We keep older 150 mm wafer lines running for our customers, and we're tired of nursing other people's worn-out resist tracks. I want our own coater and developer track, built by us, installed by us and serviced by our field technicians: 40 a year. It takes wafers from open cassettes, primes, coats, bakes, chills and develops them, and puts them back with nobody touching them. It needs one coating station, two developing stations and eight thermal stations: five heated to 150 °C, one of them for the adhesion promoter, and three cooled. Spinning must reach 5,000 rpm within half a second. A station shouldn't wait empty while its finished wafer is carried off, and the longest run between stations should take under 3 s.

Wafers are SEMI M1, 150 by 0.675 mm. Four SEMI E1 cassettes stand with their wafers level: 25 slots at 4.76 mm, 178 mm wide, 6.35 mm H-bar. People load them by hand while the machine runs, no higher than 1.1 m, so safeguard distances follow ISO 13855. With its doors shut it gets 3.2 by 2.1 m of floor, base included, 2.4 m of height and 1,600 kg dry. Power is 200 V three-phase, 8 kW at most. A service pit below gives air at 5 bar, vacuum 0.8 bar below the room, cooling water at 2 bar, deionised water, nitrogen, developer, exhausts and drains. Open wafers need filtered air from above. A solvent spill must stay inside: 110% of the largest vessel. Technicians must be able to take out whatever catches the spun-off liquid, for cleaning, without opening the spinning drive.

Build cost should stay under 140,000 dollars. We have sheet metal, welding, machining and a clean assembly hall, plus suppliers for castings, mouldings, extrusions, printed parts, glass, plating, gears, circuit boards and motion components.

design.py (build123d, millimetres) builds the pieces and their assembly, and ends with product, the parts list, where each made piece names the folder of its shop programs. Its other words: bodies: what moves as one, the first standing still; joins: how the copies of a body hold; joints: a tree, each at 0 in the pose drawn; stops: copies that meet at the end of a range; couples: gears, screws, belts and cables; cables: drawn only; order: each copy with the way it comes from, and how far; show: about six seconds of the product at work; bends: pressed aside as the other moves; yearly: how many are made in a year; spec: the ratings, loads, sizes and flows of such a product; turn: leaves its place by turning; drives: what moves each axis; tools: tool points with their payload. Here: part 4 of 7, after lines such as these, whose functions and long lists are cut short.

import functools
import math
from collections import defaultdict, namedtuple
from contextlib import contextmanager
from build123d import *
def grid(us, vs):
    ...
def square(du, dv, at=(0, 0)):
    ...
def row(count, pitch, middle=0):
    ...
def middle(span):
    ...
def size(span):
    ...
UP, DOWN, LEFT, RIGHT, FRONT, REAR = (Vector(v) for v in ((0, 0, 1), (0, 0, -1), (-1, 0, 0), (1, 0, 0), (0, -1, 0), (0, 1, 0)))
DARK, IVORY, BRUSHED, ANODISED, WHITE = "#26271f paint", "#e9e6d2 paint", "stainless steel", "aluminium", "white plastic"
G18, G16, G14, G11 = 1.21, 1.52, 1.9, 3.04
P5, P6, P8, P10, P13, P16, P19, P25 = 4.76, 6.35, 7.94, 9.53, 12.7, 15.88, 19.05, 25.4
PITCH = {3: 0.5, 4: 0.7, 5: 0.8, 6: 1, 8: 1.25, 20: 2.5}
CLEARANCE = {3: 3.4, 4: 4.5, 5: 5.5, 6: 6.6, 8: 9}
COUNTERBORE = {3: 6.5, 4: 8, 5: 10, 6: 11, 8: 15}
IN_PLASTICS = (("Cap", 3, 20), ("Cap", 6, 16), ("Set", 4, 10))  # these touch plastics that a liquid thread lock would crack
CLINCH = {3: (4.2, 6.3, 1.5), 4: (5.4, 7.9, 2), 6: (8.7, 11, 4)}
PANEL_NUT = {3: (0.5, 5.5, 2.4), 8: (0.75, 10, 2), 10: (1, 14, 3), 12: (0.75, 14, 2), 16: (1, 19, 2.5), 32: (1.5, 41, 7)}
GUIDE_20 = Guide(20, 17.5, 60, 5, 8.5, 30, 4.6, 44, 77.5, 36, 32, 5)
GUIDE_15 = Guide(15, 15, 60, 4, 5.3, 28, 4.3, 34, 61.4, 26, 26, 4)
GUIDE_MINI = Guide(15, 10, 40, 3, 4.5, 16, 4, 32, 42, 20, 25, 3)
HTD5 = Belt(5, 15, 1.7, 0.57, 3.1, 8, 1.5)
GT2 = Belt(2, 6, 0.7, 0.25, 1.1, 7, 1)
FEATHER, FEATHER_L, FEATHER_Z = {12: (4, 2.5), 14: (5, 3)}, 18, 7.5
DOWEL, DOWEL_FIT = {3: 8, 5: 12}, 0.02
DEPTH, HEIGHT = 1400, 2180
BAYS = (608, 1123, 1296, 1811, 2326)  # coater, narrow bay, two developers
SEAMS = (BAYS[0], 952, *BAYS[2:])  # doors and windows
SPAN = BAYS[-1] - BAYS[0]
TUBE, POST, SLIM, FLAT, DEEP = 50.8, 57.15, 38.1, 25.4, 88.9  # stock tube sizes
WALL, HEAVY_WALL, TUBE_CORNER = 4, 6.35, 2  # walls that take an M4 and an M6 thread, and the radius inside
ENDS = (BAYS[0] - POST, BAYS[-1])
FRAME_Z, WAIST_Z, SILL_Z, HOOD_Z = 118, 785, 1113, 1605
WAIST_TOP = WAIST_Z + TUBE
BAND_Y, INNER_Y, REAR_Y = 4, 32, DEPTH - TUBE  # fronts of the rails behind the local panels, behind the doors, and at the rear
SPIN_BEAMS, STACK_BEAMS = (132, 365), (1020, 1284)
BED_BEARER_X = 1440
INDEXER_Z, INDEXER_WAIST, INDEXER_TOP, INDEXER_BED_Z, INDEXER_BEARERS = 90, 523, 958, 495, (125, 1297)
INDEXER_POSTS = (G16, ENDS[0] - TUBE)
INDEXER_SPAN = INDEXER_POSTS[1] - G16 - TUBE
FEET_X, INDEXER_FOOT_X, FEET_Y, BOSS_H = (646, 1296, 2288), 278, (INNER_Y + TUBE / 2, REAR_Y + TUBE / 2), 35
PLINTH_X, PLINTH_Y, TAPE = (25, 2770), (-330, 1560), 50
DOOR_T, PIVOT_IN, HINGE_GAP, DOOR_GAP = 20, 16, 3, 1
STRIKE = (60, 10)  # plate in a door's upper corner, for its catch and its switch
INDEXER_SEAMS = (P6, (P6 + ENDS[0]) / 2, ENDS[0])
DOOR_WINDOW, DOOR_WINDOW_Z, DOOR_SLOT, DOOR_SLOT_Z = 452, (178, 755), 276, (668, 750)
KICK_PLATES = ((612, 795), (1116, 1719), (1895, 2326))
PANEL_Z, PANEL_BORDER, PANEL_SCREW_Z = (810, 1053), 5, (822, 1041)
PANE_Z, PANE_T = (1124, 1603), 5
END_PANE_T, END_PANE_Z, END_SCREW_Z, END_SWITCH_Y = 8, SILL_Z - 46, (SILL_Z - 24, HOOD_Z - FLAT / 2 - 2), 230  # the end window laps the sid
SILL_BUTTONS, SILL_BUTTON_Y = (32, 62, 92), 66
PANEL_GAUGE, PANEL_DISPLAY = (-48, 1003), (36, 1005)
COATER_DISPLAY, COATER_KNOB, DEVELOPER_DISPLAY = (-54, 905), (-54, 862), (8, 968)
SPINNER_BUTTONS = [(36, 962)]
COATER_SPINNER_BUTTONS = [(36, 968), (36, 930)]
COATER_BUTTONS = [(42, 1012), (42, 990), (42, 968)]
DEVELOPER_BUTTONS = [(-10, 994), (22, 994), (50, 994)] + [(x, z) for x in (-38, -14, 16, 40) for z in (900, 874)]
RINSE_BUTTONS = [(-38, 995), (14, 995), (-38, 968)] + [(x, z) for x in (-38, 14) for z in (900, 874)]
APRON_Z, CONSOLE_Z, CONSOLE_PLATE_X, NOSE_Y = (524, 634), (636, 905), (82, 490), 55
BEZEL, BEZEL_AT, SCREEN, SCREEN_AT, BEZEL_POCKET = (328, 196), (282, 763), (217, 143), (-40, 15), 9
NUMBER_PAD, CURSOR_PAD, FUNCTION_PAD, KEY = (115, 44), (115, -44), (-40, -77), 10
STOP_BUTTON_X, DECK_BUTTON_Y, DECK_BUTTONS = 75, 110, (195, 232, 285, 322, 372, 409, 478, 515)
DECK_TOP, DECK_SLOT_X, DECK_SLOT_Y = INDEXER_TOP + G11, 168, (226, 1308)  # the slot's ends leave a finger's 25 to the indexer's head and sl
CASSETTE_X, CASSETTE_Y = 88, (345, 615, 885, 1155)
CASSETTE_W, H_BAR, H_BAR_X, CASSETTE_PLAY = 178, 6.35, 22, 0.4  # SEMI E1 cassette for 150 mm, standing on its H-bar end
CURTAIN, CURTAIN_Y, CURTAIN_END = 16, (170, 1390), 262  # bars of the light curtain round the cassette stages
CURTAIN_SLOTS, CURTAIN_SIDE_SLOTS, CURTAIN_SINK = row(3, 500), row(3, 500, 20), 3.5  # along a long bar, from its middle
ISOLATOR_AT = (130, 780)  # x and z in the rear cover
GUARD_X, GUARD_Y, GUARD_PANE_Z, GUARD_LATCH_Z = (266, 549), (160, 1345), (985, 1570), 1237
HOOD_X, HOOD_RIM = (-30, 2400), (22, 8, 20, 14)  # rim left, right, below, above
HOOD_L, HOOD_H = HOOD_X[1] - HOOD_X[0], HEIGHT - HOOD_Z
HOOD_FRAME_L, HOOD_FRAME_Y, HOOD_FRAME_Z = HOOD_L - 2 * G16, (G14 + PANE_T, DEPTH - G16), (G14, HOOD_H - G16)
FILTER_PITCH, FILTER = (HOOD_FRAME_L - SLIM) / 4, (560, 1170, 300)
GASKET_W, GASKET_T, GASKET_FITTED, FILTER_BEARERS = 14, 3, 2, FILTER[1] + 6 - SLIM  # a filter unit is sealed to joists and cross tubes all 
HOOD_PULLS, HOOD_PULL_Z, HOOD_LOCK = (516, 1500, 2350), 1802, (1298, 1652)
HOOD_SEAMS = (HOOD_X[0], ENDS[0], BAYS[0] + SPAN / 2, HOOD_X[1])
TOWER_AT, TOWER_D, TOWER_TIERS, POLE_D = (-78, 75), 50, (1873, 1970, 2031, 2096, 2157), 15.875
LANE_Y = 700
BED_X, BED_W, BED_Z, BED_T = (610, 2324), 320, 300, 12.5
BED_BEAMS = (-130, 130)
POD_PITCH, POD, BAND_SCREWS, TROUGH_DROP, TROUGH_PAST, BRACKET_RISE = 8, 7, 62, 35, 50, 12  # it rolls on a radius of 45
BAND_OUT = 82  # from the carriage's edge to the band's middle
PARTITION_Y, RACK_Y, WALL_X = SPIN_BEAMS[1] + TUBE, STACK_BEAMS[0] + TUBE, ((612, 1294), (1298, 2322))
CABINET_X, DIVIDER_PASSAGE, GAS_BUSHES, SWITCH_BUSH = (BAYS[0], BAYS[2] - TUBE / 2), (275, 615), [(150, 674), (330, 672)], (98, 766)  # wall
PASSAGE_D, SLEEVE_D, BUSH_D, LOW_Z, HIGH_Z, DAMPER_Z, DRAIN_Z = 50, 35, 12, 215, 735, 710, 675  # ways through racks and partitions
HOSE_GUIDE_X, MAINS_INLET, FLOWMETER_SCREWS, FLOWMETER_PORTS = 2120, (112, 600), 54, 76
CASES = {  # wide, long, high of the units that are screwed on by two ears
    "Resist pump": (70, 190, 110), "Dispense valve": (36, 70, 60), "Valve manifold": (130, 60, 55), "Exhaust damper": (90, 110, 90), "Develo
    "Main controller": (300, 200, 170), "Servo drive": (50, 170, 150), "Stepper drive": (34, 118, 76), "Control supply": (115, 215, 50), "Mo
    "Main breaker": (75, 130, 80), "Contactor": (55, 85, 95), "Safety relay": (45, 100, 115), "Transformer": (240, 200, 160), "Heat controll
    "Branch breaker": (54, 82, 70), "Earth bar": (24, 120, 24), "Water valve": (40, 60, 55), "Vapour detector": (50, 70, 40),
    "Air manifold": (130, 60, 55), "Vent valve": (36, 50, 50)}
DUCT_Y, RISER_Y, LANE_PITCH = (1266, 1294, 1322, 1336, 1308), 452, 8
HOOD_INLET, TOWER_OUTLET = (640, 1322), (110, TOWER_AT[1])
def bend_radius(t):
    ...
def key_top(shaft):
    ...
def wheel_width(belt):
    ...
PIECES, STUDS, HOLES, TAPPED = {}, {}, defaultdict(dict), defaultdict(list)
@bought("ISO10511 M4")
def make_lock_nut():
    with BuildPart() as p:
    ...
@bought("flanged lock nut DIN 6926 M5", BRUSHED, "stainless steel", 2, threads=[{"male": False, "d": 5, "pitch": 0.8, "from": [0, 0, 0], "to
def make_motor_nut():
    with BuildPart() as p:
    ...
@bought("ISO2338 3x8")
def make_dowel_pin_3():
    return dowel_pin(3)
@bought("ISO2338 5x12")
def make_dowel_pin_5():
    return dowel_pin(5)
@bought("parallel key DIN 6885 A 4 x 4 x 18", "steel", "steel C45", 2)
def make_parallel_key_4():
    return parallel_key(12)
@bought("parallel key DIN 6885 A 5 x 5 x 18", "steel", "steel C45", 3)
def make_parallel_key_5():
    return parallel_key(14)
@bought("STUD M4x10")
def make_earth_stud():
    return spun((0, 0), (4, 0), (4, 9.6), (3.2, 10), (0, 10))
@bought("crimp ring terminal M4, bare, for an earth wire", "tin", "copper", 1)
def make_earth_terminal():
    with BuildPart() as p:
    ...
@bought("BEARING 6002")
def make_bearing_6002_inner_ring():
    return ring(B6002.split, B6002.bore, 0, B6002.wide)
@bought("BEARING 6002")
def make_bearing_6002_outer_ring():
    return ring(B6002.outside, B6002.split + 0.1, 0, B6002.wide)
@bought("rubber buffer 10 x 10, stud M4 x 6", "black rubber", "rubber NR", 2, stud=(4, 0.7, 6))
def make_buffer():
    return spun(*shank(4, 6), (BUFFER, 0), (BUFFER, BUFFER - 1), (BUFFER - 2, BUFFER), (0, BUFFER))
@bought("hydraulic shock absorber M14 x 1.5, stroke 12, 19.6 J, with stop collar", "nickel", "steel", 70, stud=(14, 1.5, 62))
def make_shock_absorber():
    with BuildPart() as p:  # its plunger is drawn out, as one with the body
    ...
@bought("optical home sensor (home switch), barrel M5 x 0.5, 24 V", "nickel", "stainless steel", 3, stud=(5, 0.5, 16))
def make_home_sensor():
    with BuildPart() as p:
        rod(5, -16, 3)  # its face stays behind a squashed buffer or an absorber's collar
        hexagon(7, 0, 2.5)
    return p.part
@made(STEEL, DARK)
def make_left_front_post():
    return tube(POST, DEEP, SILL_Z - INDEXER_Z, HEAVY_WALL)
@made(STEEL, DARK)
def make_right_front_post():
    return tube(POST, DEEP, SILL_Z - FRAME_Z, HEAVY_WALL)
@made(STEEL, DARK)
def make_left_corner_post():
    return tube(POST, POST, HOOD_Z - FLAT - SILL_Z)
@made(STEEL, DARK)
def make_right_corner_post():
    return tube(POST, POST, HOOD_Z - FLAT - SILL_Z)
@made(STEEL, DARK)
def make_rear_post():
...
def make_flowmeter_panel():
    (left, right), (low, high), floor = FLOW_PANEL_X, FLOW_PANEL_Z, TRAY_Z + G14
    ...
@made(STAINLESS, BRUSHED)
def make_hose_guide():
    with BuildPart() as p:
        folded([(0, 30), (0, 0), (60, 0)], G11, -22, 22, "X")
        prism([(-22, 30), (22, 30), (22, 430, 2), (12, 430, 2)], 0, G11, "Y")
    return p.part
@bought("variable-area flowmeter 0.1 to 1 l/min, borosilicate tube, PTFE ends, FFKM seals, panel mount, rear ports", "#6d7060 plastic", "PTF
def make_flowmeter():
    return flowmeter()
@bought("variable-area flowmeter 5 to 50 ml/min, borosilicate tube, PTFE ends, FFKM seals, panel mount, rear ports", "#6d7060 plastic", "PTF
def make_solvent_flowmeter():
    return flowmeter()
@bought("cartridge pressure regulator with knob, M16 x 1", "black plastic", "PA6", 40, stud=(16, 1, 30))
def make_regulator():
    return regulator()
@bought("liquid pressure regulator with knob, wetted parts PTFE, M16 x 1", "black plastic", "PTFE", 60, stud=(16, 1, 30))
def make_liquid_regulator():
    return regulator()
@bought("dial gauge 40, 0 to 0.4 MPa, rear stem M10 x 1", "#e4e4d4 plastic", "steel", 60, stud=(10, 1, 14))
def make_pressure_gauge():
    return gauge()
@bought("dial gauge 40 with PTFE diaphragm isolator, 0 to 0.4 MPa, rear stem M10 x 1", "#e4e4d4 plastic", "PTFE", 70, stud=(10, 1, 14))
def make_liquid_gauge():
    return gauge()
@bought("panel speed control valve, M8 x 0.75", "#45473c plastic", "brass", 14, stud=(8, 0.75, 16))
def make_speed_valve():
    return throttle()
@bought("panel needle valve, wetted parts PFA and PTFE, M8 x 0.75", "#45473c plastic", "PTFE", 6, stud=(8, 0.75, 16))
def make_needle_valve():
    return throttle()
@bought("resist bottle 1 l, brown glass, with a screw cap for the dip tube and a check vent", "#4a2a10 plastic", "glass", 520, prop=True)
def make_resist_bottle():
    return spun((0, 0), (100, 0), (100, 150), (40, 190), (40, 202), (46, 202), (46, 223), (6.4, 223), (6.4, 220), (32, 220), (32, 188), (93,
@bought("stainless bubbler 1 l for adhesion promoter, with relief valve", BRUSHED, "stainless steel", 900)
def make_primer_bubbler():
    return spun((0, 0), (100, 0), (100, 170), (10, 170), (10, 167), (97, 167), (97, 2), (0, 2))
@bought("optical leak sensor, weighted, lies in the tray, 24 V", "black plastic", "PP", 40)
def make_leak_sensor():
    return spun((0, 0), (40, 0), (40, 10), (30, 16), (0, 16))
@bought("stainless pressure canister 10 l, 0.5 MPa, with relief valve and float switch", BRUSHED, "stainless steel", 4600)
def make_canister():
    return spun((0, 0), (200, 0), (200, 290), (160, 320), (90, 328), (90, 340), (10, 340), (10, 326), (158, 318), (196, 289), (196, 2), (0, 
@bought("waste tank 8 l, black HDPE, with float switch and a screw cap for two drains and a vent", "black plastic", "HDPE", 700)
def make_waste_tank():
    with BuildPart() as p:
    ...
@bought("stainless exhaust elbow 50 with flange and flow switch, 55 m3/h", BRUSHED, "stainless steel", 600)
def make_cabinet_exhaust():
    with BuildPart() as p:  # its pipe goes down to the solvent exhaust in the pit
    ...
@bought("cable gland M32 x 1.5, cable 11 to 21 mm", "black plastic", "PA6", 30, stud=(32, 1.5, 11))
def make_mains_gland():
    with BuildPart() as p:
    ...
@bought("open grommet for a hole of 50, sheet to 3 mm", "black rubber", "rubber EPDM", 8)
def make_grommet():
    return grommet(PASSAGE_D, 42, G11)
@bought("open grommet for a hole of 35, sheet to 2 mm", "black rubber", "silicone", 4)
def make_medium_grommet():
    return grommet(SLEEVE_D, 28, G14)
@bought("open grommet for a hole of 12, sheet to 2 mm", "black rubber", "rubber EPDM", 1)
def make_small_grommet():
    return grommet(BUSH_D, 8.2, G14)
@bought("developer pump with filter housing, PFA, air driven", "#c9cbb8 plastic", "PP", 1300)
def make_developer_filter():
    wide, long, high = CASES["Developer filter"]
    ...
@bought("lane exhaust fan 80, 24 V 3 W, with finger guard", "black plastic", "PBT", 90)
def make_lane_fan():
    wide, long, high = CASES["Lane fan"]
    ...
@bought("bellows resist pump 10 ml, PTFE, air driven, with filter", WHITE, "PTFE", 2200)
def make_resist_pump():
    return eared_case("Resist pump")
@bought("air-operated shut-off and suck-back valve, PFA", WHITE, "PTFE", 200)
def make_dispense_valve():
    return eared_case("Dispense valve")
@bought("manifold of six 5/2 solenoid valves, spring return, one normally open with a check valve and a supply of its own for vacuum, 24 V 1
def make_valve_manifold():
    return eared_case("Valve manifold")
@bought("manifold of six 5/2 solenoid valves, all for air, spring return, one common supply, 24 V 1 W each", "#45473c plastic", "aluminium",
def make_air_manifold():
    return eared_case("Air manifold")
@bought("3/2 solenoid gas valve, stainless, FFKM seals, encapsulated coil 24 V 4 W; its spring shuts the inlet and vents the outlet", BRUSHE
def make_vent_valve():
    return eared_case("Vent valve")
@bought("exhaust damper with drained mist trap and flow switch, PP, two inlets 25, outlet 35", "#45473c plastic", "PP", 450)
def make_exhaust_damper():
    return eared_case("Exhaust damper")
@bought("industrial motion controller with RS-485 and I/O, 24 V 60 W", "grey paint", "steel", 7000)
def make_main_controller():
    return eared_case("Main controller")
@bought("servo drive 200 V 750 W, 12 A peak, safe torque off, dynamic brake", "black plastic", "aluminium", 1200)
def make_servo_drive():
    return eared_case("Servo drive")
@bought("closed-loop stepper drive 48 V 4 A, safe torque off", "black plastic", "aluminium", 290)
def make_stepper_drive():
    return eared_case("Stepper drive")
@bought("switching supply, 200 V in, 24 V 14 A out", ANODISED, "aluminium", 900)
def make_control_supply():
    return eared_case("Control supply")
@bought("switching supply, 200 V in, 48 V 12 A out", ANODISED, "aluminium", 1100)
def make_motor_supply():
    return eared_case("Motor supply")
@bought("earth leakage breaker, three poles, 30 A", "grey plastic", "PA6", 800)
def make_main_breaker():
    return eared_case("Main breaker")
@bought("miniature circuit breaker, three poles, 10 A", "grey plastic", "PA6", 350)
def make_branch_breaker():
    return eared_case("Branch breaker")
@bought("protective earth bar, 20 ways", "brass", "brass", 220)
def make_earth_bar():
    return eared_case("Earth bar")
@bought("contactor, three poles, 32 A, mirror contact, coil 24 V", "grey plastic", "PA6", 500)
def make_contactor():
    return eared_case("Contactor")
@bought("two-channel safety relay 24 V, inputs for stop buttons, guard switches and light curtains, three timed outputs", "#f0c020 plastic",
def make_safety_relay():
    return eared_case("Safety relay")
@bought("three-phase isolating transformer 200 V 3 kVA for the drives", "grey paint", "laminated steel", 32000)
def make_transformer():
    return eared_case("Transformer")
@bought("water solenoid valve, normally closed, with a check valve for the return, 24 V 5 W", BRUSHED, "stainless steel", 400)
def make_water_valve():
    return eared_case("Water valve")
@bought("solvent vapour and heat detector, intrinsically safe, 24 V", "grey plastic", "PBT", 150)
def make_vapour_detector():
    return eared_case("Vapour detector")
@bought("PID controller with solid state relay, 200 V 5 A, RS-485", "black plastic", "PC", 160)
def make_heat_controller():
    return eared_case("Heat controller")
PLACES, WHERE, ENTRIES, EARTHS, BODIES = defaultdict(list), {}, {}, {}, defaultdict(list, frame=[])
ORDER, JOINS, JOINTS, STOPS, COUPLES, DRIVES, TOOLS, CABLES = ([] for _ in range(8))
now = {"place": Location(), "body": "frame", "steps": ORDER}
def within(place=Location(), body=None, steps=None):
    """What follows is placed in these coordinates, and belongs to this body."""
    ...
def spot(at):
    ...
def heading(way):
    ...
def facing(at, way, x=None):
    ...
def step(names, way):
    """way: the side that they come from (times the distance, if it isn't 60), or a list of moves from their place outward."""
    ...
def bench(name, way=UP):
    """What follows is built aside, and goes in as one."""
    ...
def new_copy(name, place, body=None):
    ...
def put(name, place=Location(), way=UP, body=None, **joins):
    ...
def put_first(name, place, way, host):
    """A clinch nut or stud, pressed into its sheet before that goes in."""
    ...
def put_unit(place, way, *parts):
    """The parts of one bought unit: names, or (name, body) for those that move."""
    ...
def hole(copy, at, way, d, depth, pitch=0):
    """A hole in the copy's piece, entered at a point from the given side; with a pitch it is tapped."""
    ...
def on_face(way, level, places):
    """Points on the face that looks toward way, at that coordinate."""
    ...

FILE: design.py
def nut_name(kind, d):
    name, (pitch, flats, high) = f"{kind} nut M{d}", PANEL_NUT.get(d, (0, 0, 0))
    if kind == "Clinch" or d == 3:
        PIECES[name] = {"bought": f"{'CLINCH' if kind == 'Clinch' else 'ISO4032'} M{d}"}
    else:
        PIECES[name] = {"bought": f"thin panel nut M{d}x{pitch}, hexagon {flats}, {high} thick, brass", "material": "brass", "finish": "nickel",
                        "threads": [{"male": False, "d": d, "pitch": pitch, "from": [0, 0, 0], "to": [0, 0, high]}]}
    return name


def screw_name(kind, d, length):
    """All are locked. Button heads hold covers that come off again, so theirs is a nylon patch."""
    name = f"{kind} screw M{d}x{length} with " + ("nylon patch" if kind == "Button" or (kind, d, length) in IN_PLASTICS else "thread lock")
    PIECES[name] = {"bought": f"{dict(Cap='ISO4762', Button='ISO7380', Set='ISO4026')[kind]} M{d}x{length}", "finish": BRUSHED}
    return name


def screws(d, length, way, level, places, through, into, sink=0, kind="Cap", wide=None, name=None, beyond=(), sheet=0):
    """Screws from the face at level, through (copy, thickness) layers into a tapped copy, or into clinch nuts behind a sheet of the given thickness.
    None stands for a copy that has its own slots or nut. sink: depth of the counterbore; wide: an oversize hole; beyond: their further way out."""
    copies = []
    for at in on_face(way, level, places):
        copies.append(new_copy(name or screw_name(kind, d, length), facing(at - way * sink, way)))
        if sink:
            hole(through[0][0], at, way, COUNTERBORE[d], sink)
        grip = 0
        for copy, thickness in through:
            if copy:
                hole(copy, at - way * grip, way, wide or CLEARANCE[d], thickness)
            grip += thickness
        if sheet:
            hole(into, at - way * grip, way, CLINCH[d][0], sheet)
            put_first(nut_name("Clinch", d), facing(at - way * (grip + sheet), -way), -way, into)
        elif into:
            hole(into, at - way * grip, way, d, length + sink - grip, PITCH[d])
    step(copies, [way * (length + sink + 2), *beyond] if beyond else way * (length + sink + 2))
    return copies


def set_screw(d, length, tip, way, wall, hub):
    """A set screw whose tip bears on a flat; wall: from the tip to the hub's outside."""
    hole(hub, Vector(tip) + way * wall, way, d, wall, PITCH[d])
    return put(screw_name("Set", d, length), facing(Vector(tip) + way * length, way), way * (wall + 2))


def dowels(d, level, places, host, proud):
    """Pins pressed into a face that looks up."""
    pins = []
    for at in on_face(UP, level, places):
        hole(host, at, UP, d - DOWEL_FIT, DOWEL[d] - proud + 1)
        pins.append(new_copy(f"Dowel pin {d}", at + UP * (proud - DOWEL[d])))
        JOINS.append([pins[-1], host, "press"])
    step(pins, UP * 15)


def dowel_holes(d, level, places, copy, depth):
    """In the underside of the piece that is set on the pins."""
    for at in on_face(DOWN, level, places):
        hole(copy, at, DOWN, d + DOWEL_FIT, depth)


def screw_in(name, way, level, places, into, path=None):
    """Parts that have a thread of their own."""
    d, pitch, length = STUDS[name]
    points = on_face(way, level, places)
    for at in points:
        hole(into, at, way, d, length, pitch)
    copies = [new_copy(name, facing(at, way)) for at in points]
    step(copies, path or way * (length + 3))
    return copies


def mount(name, way, level, places, panel, thickness):
    """Parts that pass through a panel, with a nut behind it."""
    d, _, length = STUDS[name]
    points = on_face(way, level, places)
    for at in points:
        hole(panel, at, way, d + 0.4, thickness)
    step([new_copy(name, facing(at, way)) for at in points], way * (length + 3))
    step([new_copy(nut_name("Panel", d), facing(at - way * thickness, -way)) for at in points], -way * (length + 3))


def earth_point(host, at, way, toward, sheet=0):
    """The terminal of an earth wire on bare metal: under a screw of its own in a tube, or on a clinch stud in a sheet of this thickness."""
    with within(facing(at, way, toward)):
        EARTHS[host] = put("Earth terminal", way=UP * 12)
        if sheet:
            hole(host, Vector(), UP, 4, sheet)
            put_first("Earth stud", Pos(0, 0, -sheet), DOWN, host)
            put("Lock nut", (0, 0, 0.8), UP * 12)
        else:
            screws(4, 10, UP, 0.8, [(0, 0)], [(None, 0.8)], host)


def joint(name, kind, moves, at, axis, travel=None, **more):
    JOINTS.append({"name": name, "type": kind, "on": now["body"], "moves": moves, "at": spot(at), "axis": heading(axis), **({"range": list(travel)} if travel else {}), **more})


def slide(name, moves, at, axis, travel, low, high):
    """A slide, and the pairs of copies that meet at its ends."""
    joint(name, "slide", moves, at, axis, travel)
    STOPS.extend({"joint": name, "at": end, "between": list(pair)} for end, pair in zip(travel, (low, high)))


def drive(name, by, rated, peak, speed, brake=False):
    DRIVES.append({"joint": name, "by": list(by), "rated": rated, "peak": peak, "speed": speed, "brake": brake})


def fit_rail(name, g, length, place, bed, screw, body, blocks):
    """A rail with its blocks at these distances from its middle, and a screw in every hole."""
    with within(place):
        rail = put(name + " rail")
        screws(g.screw, screw, UP, g.high, grid(row(int((length - 14) // g.pitch) + 1, g.pitch), [0]), [(rail, g.high)], bed, g.sink)
        return [put({GUIDE_20: "Travel block", GUIDE_15: "Guide block", GUIDE_MINI: "Hand block"}[g], (x, 0, 0), RIGHT * (length / 2 - x + g.block_l), body) for x in blocks]  # slid on from their arbors


def screw_to_blocks(g, blocks, plate, thickness, length, sink=0):
    for rider in blocks:
        with within(now["place"].inverse() * WHERE[rider]):
            screws(g.thread, length, UP, g.top + thickness, square(g.along, g.across), [(plate, thickness)], rider, sink)


def fit_pulley(name, belt, bore, hub, place, way, body):
    """A pulley with its set screw on the shaft's flat or key; way is in the pulley's own coordinates."""
    with within(place, body):
        if belt is HTD5:
            put(f"Parallel key {FEATHER[bore][0]}", way=RIGHT * 8)
        wheel = put(name, way=way)
        d, length, tip = (3, 4, bore / 2 - 0.5) if belt is GT2 else (4, 5, key_top(bore))
        set_screw(d, length, (tip, 0, (wheel_width(belt) + belt.hub) / 2), RIGHT, hub / 2 - tip, wheel)
    return wheel


def fit_bearing(number, place, way, body, seat=None, shaft=None):
    outer, inner = put_unit(place, way, f"Bearing {number} outer ring", (f"Bearing {number} inner ring", body))
    JOINS.extend([race, other, "press"] for race, other in ((outer, seat), (inner, shaft)) if other)
    return outer, inner


def belt_axis(name, belt, teeth, sense, driver, idler, band, clamp):
    """The pulley and the idler of a belt that is clamped to a slide."""
    for part, wheel in (("pulley", driver), ("idler", idler)):
        with within(now["place"].inverse() * WHERE[wheel]):
            joint(f"{name} {part}", "hinge", f"{name} {part}", (0, 0, 0), UP)
    COUPLES.append({"follows": name + " pulley", "drive": name, "ratio": sense * 360 / (teeth * belt.pitch), "between": [driver, clamp], "belt": band})
    COUPLES.append({"follows": name + " idler", "drive": name + " pulley", "between": [idler, driver], "belt": band})


# ---- Cables: a way is a list of places on copies, and of moves from the place before ----
Place = namedtuple("Place", "body at roll", defaults=[0])  # roll: the radius of a trailing band that turns there


def on(copy, *at):
    return Place(next(body for body, members in BODIES.items() if copy in members), (WHERE[copy] * Pos(*at)).position)


def tail(copy):
    """The end of a part's threaded barrel."""
    return on(copy, 0, 0, -STUDS[copy.rpartition("-")[0]][2])


def port(copy, du=0, dv=0):
    """A terminal or port of a cased unit: on its raised row, or on the face beside it."""
    wide, long, high = CASES[copy.rpartition("-")[0]]
    return on(copy, du, -0.325 * long - dv, high if abs(du) <= wide / 4 and abs(dv) <= long / 8 else high - 8)


def to(body=None, **ends):
    """A straight run to these coordinates, or until level with these places."""
    def move(last):
        local = lambda place: (now["place"].inverse() * Pos(place.at)).position
        at = dict(zip("xyz", local(last)))
        at.update({axis: getattr(local(end), axis.upper()) if isinstance(end, Place) else end for axis, end in ends.items()})
        return Place(body or last.body, Vector(spot(at.values())))
    return move


def lane(k):
    """Offsets that keep nine cables of a loom apart, whichever way it runs."""
    i, j = k % 3, k // 3 % 3
    return [LANE_PITCH * (n - 1) for n in (i, (i + j) % 3, j)]


def cable(d, finish, *way, bend=0):
    """Corners are bent to four diameters, to bend, or to a band's roll. A run that passes to another body is the free loop that gives the joint its slack."""
    places, through = [], []
    for place in way:
        place = place(places[-1]) if callable(place) else place
        if not places or (place.at - places[-1].at).length > 0.5:
            places.append(place)
    for k, (a, b) in enumerate(zip(places, places[1:])):
        run, corners = b.at - a.at, (k > 0, k < len(places) - 2)
        cuts = [corner * min(end.roll or bend or 4 * d, run.length / max(sum(corners), 1)) for end, corner in zip((a, b), corners)]
        for at in (a.at + run.normalized() * cuts[0], b.at - run.normalized() * cuts[1]) if a.body == b.body or a.roll else ():
            if not through or math.dist(at, through[-1][1]) > 0.5:
                through.append([a.body, [round(v, 2) for v in at], [round(v, 4) for v in run.normalized()]])
    CABLES.append({"d": d, "finish": finish, "through": through})


def panel_screws(way, level, places, cover, thickness, into, d=4, **more):
    """Button heads through one cover; level is the face that the cover lies on."""
    return screws(d, 8 if thickness < 4 else 12, way, level + thickness * sum(way), places, [(cover, thickness)], into, kind="Button", wide=1.5 * d, **more)


def fit_feet(name, bosses):
    feet = []
    for boss in bosses:
        x, y, z = WHERE[boss].position
        hole(boss, Vector(x, y, z - BOSS_H), DOWN, 20, BOSS_H, PITCH[20])
        with bench(f"foot at {x:.0f} {y:.0f}", DOWN):
            feet.append(put(name, (x, y, P5 + P16)))
            put("Foot nut", (x, y, z - BOSS_H - 10))
    return feet


def weld_process_frame():
    """Gives the members that other things are screwed to."""
    f = {}
    f["front posts"], f["corner posts"], f["rear posts"], sides, tops = [], [], [], defaultdict(list), []
    for x, hand, foot in zip(ENDS, ("Left", "Right"), (INDEXER_Z, FRAME_Z)):
        front = put(hand + " front post", (x, 0, foot))
        put("Post cap", (x, 0, SILL_Z), weld=front)
        for top in (FRAME_Z + POST, BED_Z, WAIST_TOP, SILL_Z):
            sides[top].append(put("Side rail", (x, DEEP, top - POST), REAR, weld=front))
        corner = put(hand + " corner post", (x, DEEP, SILL_Z), weld=sides[SILL_Z][-1])
        tops.append(put("Top side rail", (x, DEEP, HOOD_Z - FLAT), weld=corner))
        rear = put("Rear post", (x, DEPTH - POST, FRAME_Z), REAR, weld=[rails[-1] for rails in sides.values()] + tops[-1:])
        for key, copy in (("front posts", front), ("corner posts", corner), ("rear posts", rear)):
            f[key].append(copy)
    low, waist = sides[FRAME_Z + POST], sides[WAIST_TOP]
    f["end window rails"] = sides[SILL_Z][1], tops[1]
    for name, piece_name, y, ends in (("Front bottom rail", "Long beam", INNER_Y, f["front posts"]), ("Cabinet bottom rail", "Long beam", SPIN_BEAMS[1], low),
                                      ("Rack bottom rail", "Long beam", STACK_BEAMS[0], low), ("Rear bottom rail", "Long rail", REAR_Y, f["rear posts"])):
        f[name] = put(piece_name, (BAYS[0], y, FRAME_Z), weld=ends)
    sills = [f["Front bottom rail"], f["Cabinet bottom rail"]]
    f["end wall"] = put("Cabinet wall", (CABINET_X[0], 0, 0), RIGHT, weld=sills + [f["front posts"][0], waist[0]])
    f["divider"] = put("Cabinet wall", (CABINET_X[1] - G16, 0, 0), weld=sills)
    for name, piece_name, y, z, ends in (
            ("Front waist rail", "Long rail", BAND_Y, WAIST_Z, f["front posts"]), ("Front spin beam", "Long beam", SPIN_BEAMS[0], WAIST_Z, waist),
            ("Rear spin beam", "Long beam", SPIN_BEAMS[1], WAIST_Z, waist), ("Front stack beam", "Long beam", STACK_BEAMS[0], WAIST_Z, waist), ("Rear waist rail", "Long rail", REAR_Y, WAIST_Z, f["rear posts"]),
            ("Rear stack beam", "Long beam", STACK_BEAMS[1], WAIST_Z, waist), ("Sill rail", None, BAND_Y, SILL_Z - DEEP, f["front posts"]), ("Window bottom rail", None, DEEP, SILL_Z, f["corner posts"]),
            ("Window top rail", None, DEEP, HOOD_Z - FLAT, tops), ("Rear top rail", None, REAR_Y, HOOD_Z - FLAT, f["rear posts"])):
        f[name] = put(piece_name or name, (BAYS[0], y, z), weld=ends)
    bearer = put("Bed bearer", (BED_BEARER_X, SPIN_BEAMS[1] + TUBE, FRAME_Z), weld=[f["Cabinet bottom rail"], f["Rack bottom rail"]])
    f["bed beams"] = []
    for y in BED_BEAMS:
        prop = put("Bed prop", (BED_BEARER_X, LANE_Y + y - TUBE / 2, FRAME_Z + TUBE), weld=bearer)
        f["bed beams"].append(put("Long beam", (BAYS[0], LANE_Y + y - TUBE / 2, BED_Z - TUBE), weld=sides[BED_Z] + [prop]))
    for y, below, above in ((INNER_Y, "Front bottom rail", "Front waist rail"), (SPIN_BEAMS[1], "Cabinet bottom rail", "Rear spin beam"),
                            (STACK_BEAMS[0], "Rack bottom rail", "Front stack beam"), (REAR_Y, "Rear bottom rail", "Rear waist rail")):
        put("Stile", (BAYS[2] - TUBE / 2, y, FRAME_Z + TUBE), RIGHT, weld=[f[below], f[above]] + [f["divider"]] * (y < PARTITION_Y))
    put("Cabinet roof", (0, 0, WAIST_TOP), [UP * 10, RIGHT * 10, FRONT * 450], weld=[f["Front waist rail"], f["Front spin beam"], f["Rear spin beam"]])
    for x in SEAMS[1:-1]:
        put("Mullion", (x - SLIM / 2, DEEP, SILL_Z + SLIM), FRONT, weld=[f["Window bottom rail"], f["Window top rail"]])
    f["Door sill"] = put("Door sill", (BAYS[0], 0, FRAME_Z), DOWN, weld=f["Front bottom rail"])
    f["floor"] = put("Lane floor", (BAYS[0] + SPAN / 2, 0, FRAME_Z), DOWN, weld=low + [f["Cabinet bottom rail"], f["Rack bottom rail"]])
    f["bosses"] = [put("Foot boss", (x, y, z), DOWN, weld=f[host]) for x in FEET_X for y, z, host in zip(FEET_Y, (FRAME_Z - P6, FRAME_Z), ("Door sill", "Rear bottom rail"))]
    earth_point(f["Rear bottom rail"], (990, FEET_Y[1], FRAME_Z + TUBE), UP, FRONT)
    return f


def weld_indexer_frame():
    f, (left, right), inner = {}, INDEXER_POSTS, G16 + TUBE
    fronts = [put("Indexer post", (left, INNER_Y, INDEXER_Z)), put("Indexer post", (right, INNER_Y, INDEXER_Z))]
    low, waist, f["front top"] = (put("Indexer cross rail", (inner, INNER_Y, z), REAR, weld=fronts) for z in (INDEXER_Z, INDEXER_WAIST, INDEXER_TOP - TUBE))
    sides = [[put("Indexer side rail", (x, INNER_Y + TUBE, z), REAR, weld=post) for z in (INDEXER_Z, INDEXER_BED_Z - TUBE)] for x, post in zip(INDEXER_POSTS, fronts)]
    f["deck rail"] = put("Indexer side rail", (left, INNER_Y + TUBE, INDEXER_TOP - TUBE), REAR, weld=fronts[0])
    f["bearers"] = [put("Indexer bed bearer", (inner, y, INDEXER_BED_Z - TUBE), weld=[rails[1] for rails in sides]) for y in INDEXER_BEARERS]
    rears = [put("Indexer post", (left, REAR_Y, INDEXER_Z), REAR, weld=sides[0] + [f["deck rail"]]), put("Indexer post", (right, REAR_Y, INDEXER_Z), REAR, weld=sides[1])]
    back, f["rear top"] = (put("Indexer cross rail", (inner, REAR_Y, z), REAR, weld=rears) for z in (INDEXER_Z, INDEXER_TOP - TUBE))
    f["edge bar"] = put("Indexer edge bar", (0, 0, INDEXER_Z), FRONT, weld=fronts[0])
    f["sill"], f["head"] = put("Indexer door sill", (0, 0, INDEXER_Z), DOWN, weld=low), put("Indexer door head", (0, 0, INDEXER_WAIST), DOWN, weld=waist)
    f["bosses"] = [put("Foot boss", (INDEXER_FOOT_X, y, z), DOWN, weld=host) for y, z, host in zip(FEET_Y, (INDEXER_Z - P6, INDEXER_Z), (f["sill"], back))]
    put("Indexer floor", (inner + INDEXER_SPAN / 2, middle(FEET_Y), INDEXER_Z), DOWN, weld=[rails[0] for rails in sides])
    earth_point(back, (350, FEET_Y[1], INDEXER_Z + TUBE), UP, FRONT)
    return dict(f, fronts=fronts, rears=rears)


def fit_frames():
    plinth = put("Plinth")
    put("Floor tape", (0, PLINTH_Y[0], P5), glue=plinth)
    places = grid((*FEET_X, INDEXER_FOOT_X), FEET_Y)
    pads = [put("Foot pad", (x, y, P5)) for x, y in places]
    with bench("process frame"):
        frame = weld_process_frame()
        feet = fit_feet("Foot", frame["bosses"])
    with bench("indexer frame", LEFT):
        indexer = weld_indexer_frame()
        feet += fit_feet("Indexer foot", indexer["bosses"])
    for (x, y), foot, pad in zip(places, feet, pads):
        screws(5, 25, UP, P5 + P16 + 6, [(x, y - 31), (x, y + 31)], [(foot, 6), (pad, P16)], plinth, 1.5)
    for y, near, far in ((FEET_Y[0], indexer["fronts"][1], frame["front posts"][0]), (FEET_Y[1], indexer["rears"][1], frame["rear posts"][0])):
        places = grid([y], (350, 700, 860))
        for at in on_face(LEFT, INDEXER_POSTS[1], places):
            hole(near, at, LEFT, 12, WALL)  # the screw passes into the tube, and clamps one wall only
        screws(6, 16, LEFT, ENDS[0] - WALL, places, [(near, WALL)], far, wide=8, beyond=[LEFT * 60])
    return frame, indexer


def open_angle(gap, corner):
    """How far a door swings until its face meets the rounded corner beside its hinge."""
    out, ahead = PIVOT_IN + gap + corner, DOOR_T / 2 - corner
    return round(math.degrees(math.atan2(out, ahead) + math.acos((DOOR_T / 2 + corner) / math.hypot(out, ahead))) - 0.1, 1)


def hang_doors(kind, seams, levels, below, above, neighbours):
    """A pair that meets in the middle. neighbours: for each, the copy beside its hinge, the gap to it and its corner's radius."""
    catch = put("Door catch", (seams[1], DOOR_T, levels[1]), DOWN)
    (depth, height), out = ((100, levels[1] - 170), LEFT) if kind == "indexer" else (DIVIDER_PASSAGE, RIGHT)
    screws(3, 20, DOWN, levels[1] - 14, grid(row(2, 30, seams[1]), [DOOR_T + 7]), [(catch, 14)], above)
    for hand, way, edge, (neighbour, gap, corner) in zip(("Left", "Right"), (1, -1), seams[::2], neighbours):
        name, pivot = f"{hand} {kind} door", (edge + way * (HINGE_GAP + PIVOT_IN), DOOR_T / 2)
        centre = (edge + seams[1] + way * (HINGE_GAP - DOOR_GAP)) / 2
        switch = put("Door switch", (seams[1] - way * 42, DOOR_T + 2, levels[1]), DOWN)
        screws(3, 20, DOWN, levels[1] - 14, grid(row(2, 18, seams[1] - way * 42), [DOOR_T + 9]), [(switch, 14)], above)
        put("Pivot washer", (*pivot, levels[0]))
        with within(body=name.lower()), bench(name.lower(), FRONT):
            leaf = put(name, facing((centre, 0, middle(levels)), REAR, LEFT))
            strike = put("Door strike", (seams[1] - way * (DOOR_GAP + G16 + STRIKE[0] / 2), DOOR_T, levels[1] - DOOR_GAP - G16), REAR, weld=leaf)
            mount("Door knob", FRONT, 0, [(seams[1] - way * 14, levels[1] - 16)], leaf, G16)
            if kind == "glazed":
                tape = put("Glazing tape", facing((centre, G16, middle(DOOR_WINDOW_Z)), REAR), REAR, glue=leaf)
                put("Door window", facing((centre, G16 + 1, middle(DOOR_WINDOW_Z)), REAR), REAR, glue=tape)
            elif kind == "slotted":  # bedded in sealant; it keeps the solvent's vapour in
                put("Slot window", facing((centre, G16, middle(DOOR_SLOT_Z)), REAR), REAR, glue=leaf)
        for level, side, host in zip(levels, (UP, DOWN), (below, above)):
            hole(leaf, Vector(*pivot, level) + side * (DOOR_GAP + G16), side, 6.3, G16)
            screw_in("Door pivot", side, level, [pivot], host, [UP * (height - level), RIGHT * way * 100, REAR * (depth - pivot[1]), out * 2000])
        angle = open_angle(gap, corner)
        joint(name.lower(), "hinge", name.lower(), (*pivot, levels[0]), DOWN * way, (0, angle), holds_by="hand")  # shut, the magnet of the catch holds it
        STOPS.extend({"joint": name.lower(), "at": at, "between": pair} for at, pair in ((0, [strike, catch]), (angle, [leaf, neighbour])))


def fit_doors(frame, indexer):
    posts = [(post, HINGE_GAP, HEAVY_WALL + TUBE_CORNER) for post in frame["front posts"]]
    beside = lambda copy: (copy, 2 * HINGE_GAP, bend_radius(G16) + G16)
    hang_doors("slotted", SEAMS[:3], CABINET_Z, frame["Door sill"], frame["Front waist rail"], (posts[0], beside("Left glazed door-1")))
    hang_doors("glazed", SEAMS[2:], CABINET_Z, frame["Door sill"], frame["Front waist rail"], (beside("Right slotted door-1"), posts[1]))
    hang_doors("indexer", INDEXER_SEAMS, INDEXER_DOOR_Z, indexer["sill"], indexer["head"], ((indexer["edge bar"], HINGE_GAP, 0), posts[0]))
    for hand, span in zip(("Left", "Middle", "Right"), KICK_PLATES):
        plate = put(hand + " kick plate", (span[0], -2, FRAME_Z - P6), FRONT)
        panel_screws(DOWN, FRAME_Z - P6, grid(row(2, size(span) - 24, middle(span)), [22]), plate, G16, frame["Door sill"])


def fit_local_panels(frame):
    spinner = [("Vacuum switch", PANEL_GAUGE), ("Panel meter", PANEL_DISPLAY)]
    bays = ([("Coater spinner panel", spinner, COATER_SPINNER_BUTTONS), ("Coater panel", [("Panel meter", COATER_DISPLAY)], COATER_BUTTONS + [COATER_KNOB])], [("Narrow panel", [], [])],
            [("Spinner panel", spinner, SPINNER_BUTTONS), ("Developer panel", [("Panel meter", DEVELOPER_DISPLAY)], DEVELOPER_BUTTONS)],
            [("Spinner panel", spinner, SPINNER_BUTTONS), ("Rinse panel", [], RINSE_BUTTONS)])
    level = middle(PANEL_Z)
    for span, panels in zip(zip(BAYS, BAYS[1:]), bays):
        wide, pair = (size(span) - 4) / len(panels), len(panels) == 2
        backing = put("Panel surround" if pair else "Narrow surround", facing((middle(span), BAND_Y, level), FRONT), FRONT)
        for (name, meters, buttons), x, inner in zip(panels, row(len(panels), wide, middle(span)), (1, -1)):
            with within(facing((x, BAND_Y - G16, level), FRONT)):
                with bench(f"local panel at {x:.0f}"):
                    panel = put(name)
                    screw_in("Panel knob", UP, G11, [(inner * (wide / 2 - 28), PANEL_Z[1] - 30 - level)], panel)
                    for meter, (u, z) in meters:
                        put(meter, (u, z - level, G11), snap=panel)
                    if buttons:
                        mount("Panel button", UP, G11, [(u, z - level) for u, z in buttons], panel, G11)
                for z, rail in zip(PANEL_SCREW_Z, ("Front waist rail", "Sill rail")):
                    screws(3, 8, UP, G11, [(0, z - level)], [(panel, G11), (backing, G16)], frame[rail], kind="Button", wide=4)
        with bench(f"sill at {span[0]}"):
            ledge = put("Sill" if pair else "Narrow sill", (middle(span), 0, SILL_Z))
            if pair:
                mount("Deck button", UP, SILL_Z + G14, [(span[0] + x, SILL_BUTTON_Y) for x in SILL_BUTTONS], ledge, G14)
        panel_screws(UP, SILL_Z, grid(row(2, size(span) - 40, middle(span)), [BAND_Y + TUBE / 2]), ledge, G14, frame["Sill rail"])


def fit_end_window(frame, end):
    at_switch, edges = Pos(end, END_SWITCH_Y, HOOD_Z - FLAT) * Rot(0, 0, 90), (DEEP + POST / 2, DEPTH - POST / 2)
    with within(at_switch):
        screws(3, 20, DOWN, -14, grid(row(2, 18), [12]), [(put("Door switch", (0, 5, 0), DOWN), 14)], frame["end window rails"][1])
    with bench("end window", RIGHT):
        pane = put("End window", (end, 0, END_PANE_Z))
        put("Window tag", at_switch, LEFT, glue=pane)
    rows = [[(y, middle(PANE_Z))] for y in edges] + [grid(row(5, 280, middle(edges)), [z]) for z in END_SCREW_Z]
    for places, member in zip(rows, (frame["corner posts"][1], frame["rear posts"][1], *frame["end window rails"])):
        points = on_face(RIGHT, end + END_PANE_T, places)
        step([new_copy("Pivot washer", facing(at, RIGHT)) for at in points], RIGHT * 12)
        screws(6, 16, RIGHT, end + END_PANE_T + DOOR_GAP, places, [(None, DOOR_GAP), (pane, END_PANE_T)], member, wide=8)  # acetal washers and wide holes let the acrylic grow


def fit_glazing_and_covers(frame, indexer):
    for span, name in zip(zip(SEAMS, SEAMS[1:]), ["Coater window"] * 2 + ["Developer window"] * 2):
        x, z = span[0] + 45, HOOD_Z - FLAT  # its switch
        screws(3, 20, DOWN, z - 14, grid(row(2, 18, x), [DEEP + 12]), [(put("Door switch", (x, DEEP + 5, z), DOWN), 14)], frame["Window top rail"])
        with bench(f"window at {span[0]}", FRONT):
            pane = put(name, (middle(span), DEEP, PANE_Z[0]))
            put("Window tag", (x, DEEP, z), REAR, glue=pane)
        panel_screws(FRONT, DEEP, grid(row(3, size(span) / 2 - 16, middle(span)), [HOOD_Z - FLAT / 2 - 2]), pane, PANE_T, frame["Window top rail"])
        panel_screws(FRONT, DEEP, grid(row(2, size(span) - 32, middle(span)), [SILL_Z + 24]), pane, PANE_T, frame["Window bottom rail"])
    for x, post in zip((BAYS[0] - 14, BAYS[-1] + 14), frame["corner posts"]):
        panel_screws(FRONT, DEEP, [(x, 1200), (x, 1500)], put("Corner trim", (x, DEEP, PANE_Z[0]), FRONT), G16, post)
    end = BAYS[-1] + POST
    fit_end_window(frame, end)
    cover = put("End cover", (end, 0, FRAME_Z), RIGHT)
    for y, post in ((DEEP / 2, frame["front posts"][1]), (DEPTH - POST / 2, frame["rear posts"][1])):
        panel_screws(RIGHT, end, grid([y], row(3, 420, 615)), cover, G16, post)
    for x in row(2, SPAN / 2, BAYS[0] + SPAN / 2):
        with bench(f"rack cover at {x:.0f}", REAR):
            lower = put("Lower rear cover", (x, DEPTH, FRAME_Z))
            earth_point(lower, (x, DEPTH, 320), FRONT, DOWN, G16)
        upper = put("Upper rear cover", (x, DEPTH, WAIST_Z + TUBE / 2 + 1), REAR)
        for cover, z, rail in ((lower, FRAME_Z + TUBE / 2, "Rear bottom rail"), (lower, WAIST_Z + 13, "Rear waist rail"), (upper, WAIST_TOP - 13, "Rear waist rail"), (upper, HOOD_Z - FLAT / 2, "Rear top rail")):
            panel_screws(REAR, DEPTH, grid(row(2, 720, x), [z]), cover, G16, frame[rail])
    side = put("Indexer side cover", (0, 0, INDEXER_Z), LEFT)
    for y, post in zip(FEET_Y, (indexer["fronts"][0], indexer["rears"][0])):
        panel_screws(LEFT, G16, grid([y], row(3, 360, 524)), side, G16, post)
    with bench("indexer rear cover", REAR):
        back = put("Indexer rear cover", (0, DEPTH, INDEXER_Z))
        fit_stop_button(facing((INDEXER_FOOT_X, DEPTH + G14, 850), REAR), back, G14)
        mount("Mains gland", REAR, DEPTH + G14, [MAINS_INLET], back, G14)
        with within(facing((ISOLATOR_AT[0], DEPTH + G14, ISOLATOR_AT[1]), REAR)):
            hole(back, Vector(), UP, 10, G14)
            switch, handle = put("Main switch", (0, 0, -G14), DOWN), put("Main switch handle")
            screws(4, 12, UP, 4, square(52, 52), [(handle, 4), (back, G14)], switch, kind="Button")
        earth_point(back, (440, DEPTH, 310), FRONT, DOWN, G14)
    for x, post in zip(INDEXER_POSTS, indexer["rears"]):
        panel_screws(REAR, DEPTH, grid([x + TUBE / 2], row(3, 380, 524)), back, G14, post)


def fit_light_curtain(indexer):
    """Upright beams from the deck to the hood close the three open sides of the cassette station."""
    deck, floor, low, high = "Cassette deck-1", "Hood floor-1", INDEXER_TOP - 20, HOOD_Z - CURTAIN
    x, y, across = -CURTAIN / 2, middle(CURTAIN_Y), (70, 220)
    put("Side light curtain", (x, y, low), LEFT)
    screws(3, 20, LEFT, CURTAIN_SINK - CURTAIN, [(y + at, low + CURTAIN / 2) for at in CURTAIN_SIDE_SLOTS], [(None, CURTAIN - CURTAIN_SINK), ("Indexer side cover-1", G16)], indexer["deck rail"])
    put("Side light curtain", (x, y, high), DOWN)
    screws(3, 20, DOWN, high + CURTAIN_SINK, [(x, y + at) for at in CURTAIN_SLOTS], [(None, CURTAIN - CURTAIN_SINK), (floor, G14)], "Hood left joist-1")
    front, rear = CURTAIN_Y
    screws(3, 20, UP, DECK_TOP + CURTAIN, grid(across, [front]), [(put("End light curtain", (0, front, DECK_TOP)), CURTAIN)], deck, CURTAIN_SINK)
    screws(3, 20, DOWN, high, grid(across, [front]), [(put("End light curtain", (0, front, high), DOWN), CURTAIN)], floor, CURTAIN_SINK, sheet=G14)
    for left in (0, CURTAIN_END):  # the second pair keeps a hand from reaching round the rear guard
        places = grid([left + u for u in across], [rear])
        screws(3, 20, UP, DECK_TOP + CURTAIN, places, [(put("End light curtain", (left, rear, DECK_TOP)), CURTAIN), (deck, G11)], indexer["rear top"], CURTAIN_SINK)
        screws(3, 20, DOWN, high, places, [(put("End light curtain", (left, rear, high), DOWN), CURTAIN), (floor, G14)], "Hood long tube-2", CURTAIN_SINK)


def fit_stop_button(place, panel, thickness):
    with within(place):
        hole(panel, Vector(), UP, 22.3, thickness)  # IEC 60947-5-1
        put("Stop guard ring")
        put("Emergency stop", (0, 0, 3))
        put("Emergency stop nut", (0, 0, -thickness), DOWN)


def fit_console(frame, indexer):
    for name, levels, t, heights in (("Apron", APRON_Z, G16, (592, 614)), ("Console", CONSOLE_Z, G14, (670, 870))):
        shell = put(name, facing((INDEXER_SEAMS[1], 0, middle(levels)), REAR, LEFT), FRONT)
        for way, x, host in ((RIGHT, P6, indexer["edge bar"]), (LEFT, ENDS[0], frame["front posts"][0])):
            screws(4, 8, way, x + way.X * t, grid([18], heights), [(shell, t)], host, kind="Button", wide=5.5, beyond=[way * 100, REAR * 90, UP * 500])
    with within(facing((BEZEL_AT[0], -G14, BEZEL_AT[1]), FRONT)), bench("operator panel"):
        plate = put("Console plate")
        for name, at in (("Display", SCREEN_AT), ("Number keypad", NUMBER_PAD), ("Cursor keypad", CURSOR_PAD), ("Function keypad", FUNCTION_PAD)):
            put(name, (*at, 0), glue=plate)
        screws(3, 8, DOWN, -G14, [(-156, -91), (156, -91), (156, 91), (77, 91)], [(plate, G14)], put("Operator bezel"), kind="Button")
    panel_screws(FRONT, 0, square(size(CONSOLE_PLATE_X) - 22, size(CONSOLE_Z) - 24, (middle(CONSOLE_PLATE_X), middle(CONSOLE_Z))), plate, G14, shell, sheet=G14)


def fit_cassette_deck(indexer):
    with bench("cassette deck"):
        deck = put("Cassette deck", (0, 0, INDEXER_TOP))
        fit_stop_button(Pos(STOP_BUTTON_X, DECK_BUTTON_Y, DECK_TOP), deck, G11)
        mount("Deck button", UP, DECK_TOP, grid(DECK_BUTTONS, [DECK_BUTTON_Y]), deck, G11)
    across = row(3, 190, INDEXER_SEAMS[1])
    panel_screws(UP, INDEXER_TOP, grid(across, [NOSE_Y - 9]), put("Deck nose", (0, 0, INDEXER_TOP)), G11, indexer["front top"])
    panel_screws(UP, INDEXER_TOP, grid(across[1:], [NOSE_Y + 12]), deck, G11, indexer["front top"])
    panel_screws(UP, INDEXER_TOP, grid((90, 240), FEET_Y[1:]), deck, G11, indexer["rear top"])
    panel_screws(UP, INDEXER_TOP, grid([G16 + TUBE / 2], row(5, CASSETTE_Y[1] - CASSETTE_Y[0], middle(CASSETTE_Y[1:3]))), deck, G11, indexer["deck rail"])
    for y in CASSETTE_Y:
        with within(Pos(CASSETTE_X, y, DECK_TOP + P10)):
            with bench(f"cassette stage at {y}"):
                stage = put("Cassette stage", (0, 0, -P10))
                for turn in (90, 270):
                    with within(Pos(H_BAR_X, 0, 0) * Rot(0, 0, turn) * Pos(0, (H_BAR + CASSETTE_PLAY) / 2, 0)):
                        screws(3, 10, DOWN, -P10, grid(row(2, 56), [7]), [(stage, P10)], put("Cassette locator"), 5.5)
            for turn in (0, 180):
                with within(Rot(0, 0, turn) * Pos(0, (CASSETTE_W + CASSETTE_PLAY) / 2, 0)):
                    screws(4, 25, UP, P13, grid(row(2, 56), [10.5]), [(put("Cassette guide"), P13), (stage, P10)], deck, 4, sheet=G11)
        hole(deck, Vector(CASSETTE_X, y, DECK_TOP), UP, 10, G11)
        screw_in("Presence sensor", UP, DECK_TOP + P10, [(CASSETTE_X, y)], stage)
    guards = []
    for y, turn in zip(GUARD_Y, (0, 180)):
        with within(Pos(middle(GUARD_X), y, DECK_TOP) * Rot(0, 0, turn)):
            guards.append(put("Guard frame"))
            screws(4, 8, UP, G11, grid(row(2, 200), [21]), [(guards[-1], G11)], deck, kind="Button", wide=5.5, sheet=G11, beyond=[REAR * 80, UP * 900])
            latch = GUARD_LATCH_Z - DECK_TOP
            with bench(f"guard window {turn}", FRONT):
                pane, pull = put("Guard window"), put("Guard pull plate", (0, -PANE_T, latch), FRONT)
                screws(3, 8, REAR, 0, grid([0], row(2, 64, latch)), [(pane, PANE_T)], pull, kind="Button")
                screw_in("Door knob", FRONT, -PANE_T - G11, [(0, latch - 8)], pull)
                hole(pane, Vector(0, 0, latch - 8), REAR, 6, PANE_T)  # clears the knob's stud
            places = grid(row(2, size(GUARD_X) - 28), row(3, 240, 310)) + [(0, GUARD_PANE_Z[1] - 14 - DECK_TOP)]
            panel_screws(FRONT, 0, places, pane, PANE_T, guards[-1], 3)
    return guards

def fit_hood(frame, guards):
    (front, rear), (low, high), half = HOOD_FRAME_Y, HOOD_FRAME_Z, HOOD_FRAME_L / 2
    centre, ribs = middle(HOOD_FRAME_Y), row(5, FILTER_PITCH)
    with within(Pos(middle(HOOD_X), 0, HOOD_Z)):
        with bench("hood", UP * 300):
            lows = [put("Hood long tube", (-half, y, low)) for y in (front, rear - SLIM)]
            joists = [put(name, (x - SLIM / 2, front + SLIM, low), weld=lows) for x, name in zip(ribs, ["Hood left joist"] + ["Hood joist"] * 4)]
            bearers = [put("Hood cross tube", (x + SLIM / 2, y - SLIM / 2, low), weld=joists[k:k + 2]) for k, x in enumerate(ribs[:-1]) for y in row(2, FILTER_BEARERS, centre)]
            posts = [[put("Hood post", (x - SLIM / 2, y, low + SLIM), weld=rail) for x in ribs[::2]] for y, rail in zip((front, rear - SLIM), lows)]
            highs = [put("Hood long tube", (-half, y, high - SLIM), weld=under) for y, under in zip((front, rear - SLIM), posts)]
            rafters = [put("Hood joist", (x - SLIM / 2, front + SLIM, high - SLIM), weld=highs) for x in ribs[::4]]
            floor = put("Hood floor", (0, centre, 0), DOWN, weld=lows + joists + bearers)  # its seams round the openings are airtight
            for name, d, (x, y) in (("Grommet", PASSAGE_D, HOOD_INLET), ("Small grommet", BUSH_D, TOWER_OUTLET)):
                fit_grommet(name, d, Vector(x - middle(HOOD_X), y, 0), DOWN, floor, G14)
            for k, x in enumerate(row(4, FILTER_PITCH)[::3] + row(2, FILTER_PITCH)):
                way_in, seat = [UP * 10, LEFT * math.copysign(30 if k < 2 else 1, x), UP * 600], low + SLIM
                beside = [joists[round(x / FILTER_PITCH + side / 2) + 2] for side in (-1, 1)]
                gasket = put("Filter gasket", (x, centre, seat), way_in, glue=beside)
                unit = put("Fan filter unit", (x, centre, seat + GASKET_FITTED), way_in)
                for side, joist in zip((-1, 1), beside):
                    places = grid([x + side * (FILTER_PITCH / 2 - 9)], row(2, 1000, centre))
                    for at in on_face(DOWN, seat, places):
                        hole(gasket, at, DOWN, CLEARANCE[4], GASKET_T)
                    screws(4, 12, UP, seat + GASKET_FITTED + 3, places, [(unit, 3), (None, GASKET_FITTED)], joist, kind="Button", wide=6)
            roof = put("Hood roof", (0, centre, high))
            for y, rail in zip((front + SLIM / 2, rear - SLIM / 2), highs):
                panel_screws(UP, high, grid(row(4, 760), [y]), roof, G16, rail)
            sides = []
            for way, hand, joist, rafter in zip((LEFT, RIGHT), ("left", "right"), joists[::4], rafters):
                sides.append(put(f"Hood {hand} side", (way.X * half - G16 * (way is LEFT), centre, 0), way))
                for z, rail in ((low + SLIM / 2, joist), (high - SLIM / 2, rafter)):
                    panel_screws(way, way.X * half, grid(row(2, 1100, centre), [z]), sides[-1], G16, rail)
            with bench("hood fascia", FRONT):
                centre_pane = put("Hood fascia", (0, G14, 0))
                mount("Door knob", FRONT, G14, [(HOOD_LOCK[0] - middle(HOOD_X), HOOD_LOCK[1] - HOOD_Z)], centre_pane, PANE_T)
            panes = put("Left hood fascia", (0, G14, 0), FRONT), centre_pane, put("Right hood fascia", (0, G14, 0), FRONT)
            back, rim = put("Hood back", (0, rear, 0), REAR), put("Hood rim", way=FRONT)
            for z, axis, near, far in ((11, low + SLIM / 2, *lows), (HOOD_H - 8, high - SLIM / 2, *highs)):
                panel_screws(REAR, rear, grid(row(4, 760), [axis]), back, G16, far)
                for pane, span in zip(panes, zip(HOOD_SEAMS, HOOD_SEAMS[1:])):
                    places = grid(row(2, size(span) - 110, middle(span) - middle(HOOD_X)), [z])
                    for at in on_face(FRONT, G14, places):
                        hole(pane, at, FRONT, 7, PANE_T)  # room for the acrylic to grow
                    screws(3, 12, FRONT, 0, places, [(rim, G14), (pane, PANE_T)], near, kind="Button", wide=4)
            earth_point(floor, (HOOD_INLET[0] + 80 - middle(HOOD_X), HOOD_INLET[1] - 35, 0), DOWN, LEFT, G14)
        for x, joist in zip(ribs[2:4], joists[2:4]):
            for y, rail, host in ((DEEP + SLIM / 2, "Window top rail", joist), (rear - SLIM / 2, "Rear top rail", lows[1])):
                hole(frame[rail], Vector(x, y, -FLAT), DOWN, 10, WALL)  # the screw passes up into the tube
                screws(4, 12, DOWN, -WALL, [(x, y)], [(frame[rail], WALL), (floor, G14)], host, wide=5.5, beyond=[DOWN * 60])
    for guard in guards:
        with within(WHERE[guard]):
            screws(4, 8, DOWN, HOOD_Z - DECK_TOP - G11, grid(row(2, 200), [21]), [(guard, G11)], floor, kind="Button", wide=5.5, sheet=G14)
    with within(Pos(*TOWER_AT, 0)):
        bracket = put("Tower bracket", (0, 0, HOOD_Z + 8), LEFT)
        screws(5, 60, LEFT, -14, grid((-15, 15), [HOOD_Z + 8 + P19 / 2]), [(bracket, 14 + HOOD_X[0] - TOWER_AT[0]), (sides[0], G16)], joists[0], 9)
        pole = put("Tower pole", (0, 0, HOOD_Z))
        set_screw(4, 5, (-POLE_D / 2, 0, HOOD_Z + 8 + P19 / 2), LEFT, 14 - POLE_D / 2, bracket)
        put("Pole bush", (0, 0, HOOD_Z), DOWN, press=pole)
        socket = put_unit(Location(), UP, "Tower base", "Green lamp", "Amber lamp", "Red lamp")[0]
        set_screw(4, 10, (0, POLE_D / 2, TOWER_TIERS[0] + 15), REAR, (TOWER_D - POLE_D) / 2, socket)


def screw_motor(f, length, way, level, at, motor, plate):
    """From behind the motor's flange; level is the face that it stands on."""
    screws(f.thread, length, way, level + f.thick * way.Z, square(f.holes, f.holes, at), [(motor, f.thick)], plate, wide=f.hole)


def fit_cable_clamp(at, sheet, thickness):
    with within(Pos(*at)):
        screws(4, 16, UP, P10, grid([0], row(2, BAND_SCREWS)), [(put("Cable clamp"), P10)], sheet, sheet=thickness)


def fit_trailing_cable(title, t, bed, fixed_x, plate, moving_x, top, body):
    """The band is clamped in its trough at the middle of the travel, and on a bracket of the carriage."""
    outward = Rot(0, 0, 90 - 90 * t.side)
    with within(Pos(fixed_x, 0, 0) * outward * Pos(0, t.bed, 0)):
        tray = put(title + " trough", way=REAR)
        screws(4, 10, REAR, G16, grid(row(3, t.long / 2 - 20, TROUGH_PAST - t.long / 2), [-BED_T / 2]), [(tray, G16)], bed)
        fit_cable_clamp((0, t.carriage + BAND_OUT - t.bed, G16 - TROUGH_DROP), tray, G16)
    with within(Pos(moving_x, 0, top) * outward * Pos(0, t.carriage, 0), body):
        bracket = put("Cable bracket", way=REAR)
        screws(4, 12, REAR, G11, grid(row(2, 24), [-P16 / 2]), [(bracket, G11)], plate)
        fit_cable_clamp((0, BAND_OUT, BRACKET_RISE), bracket, G11)
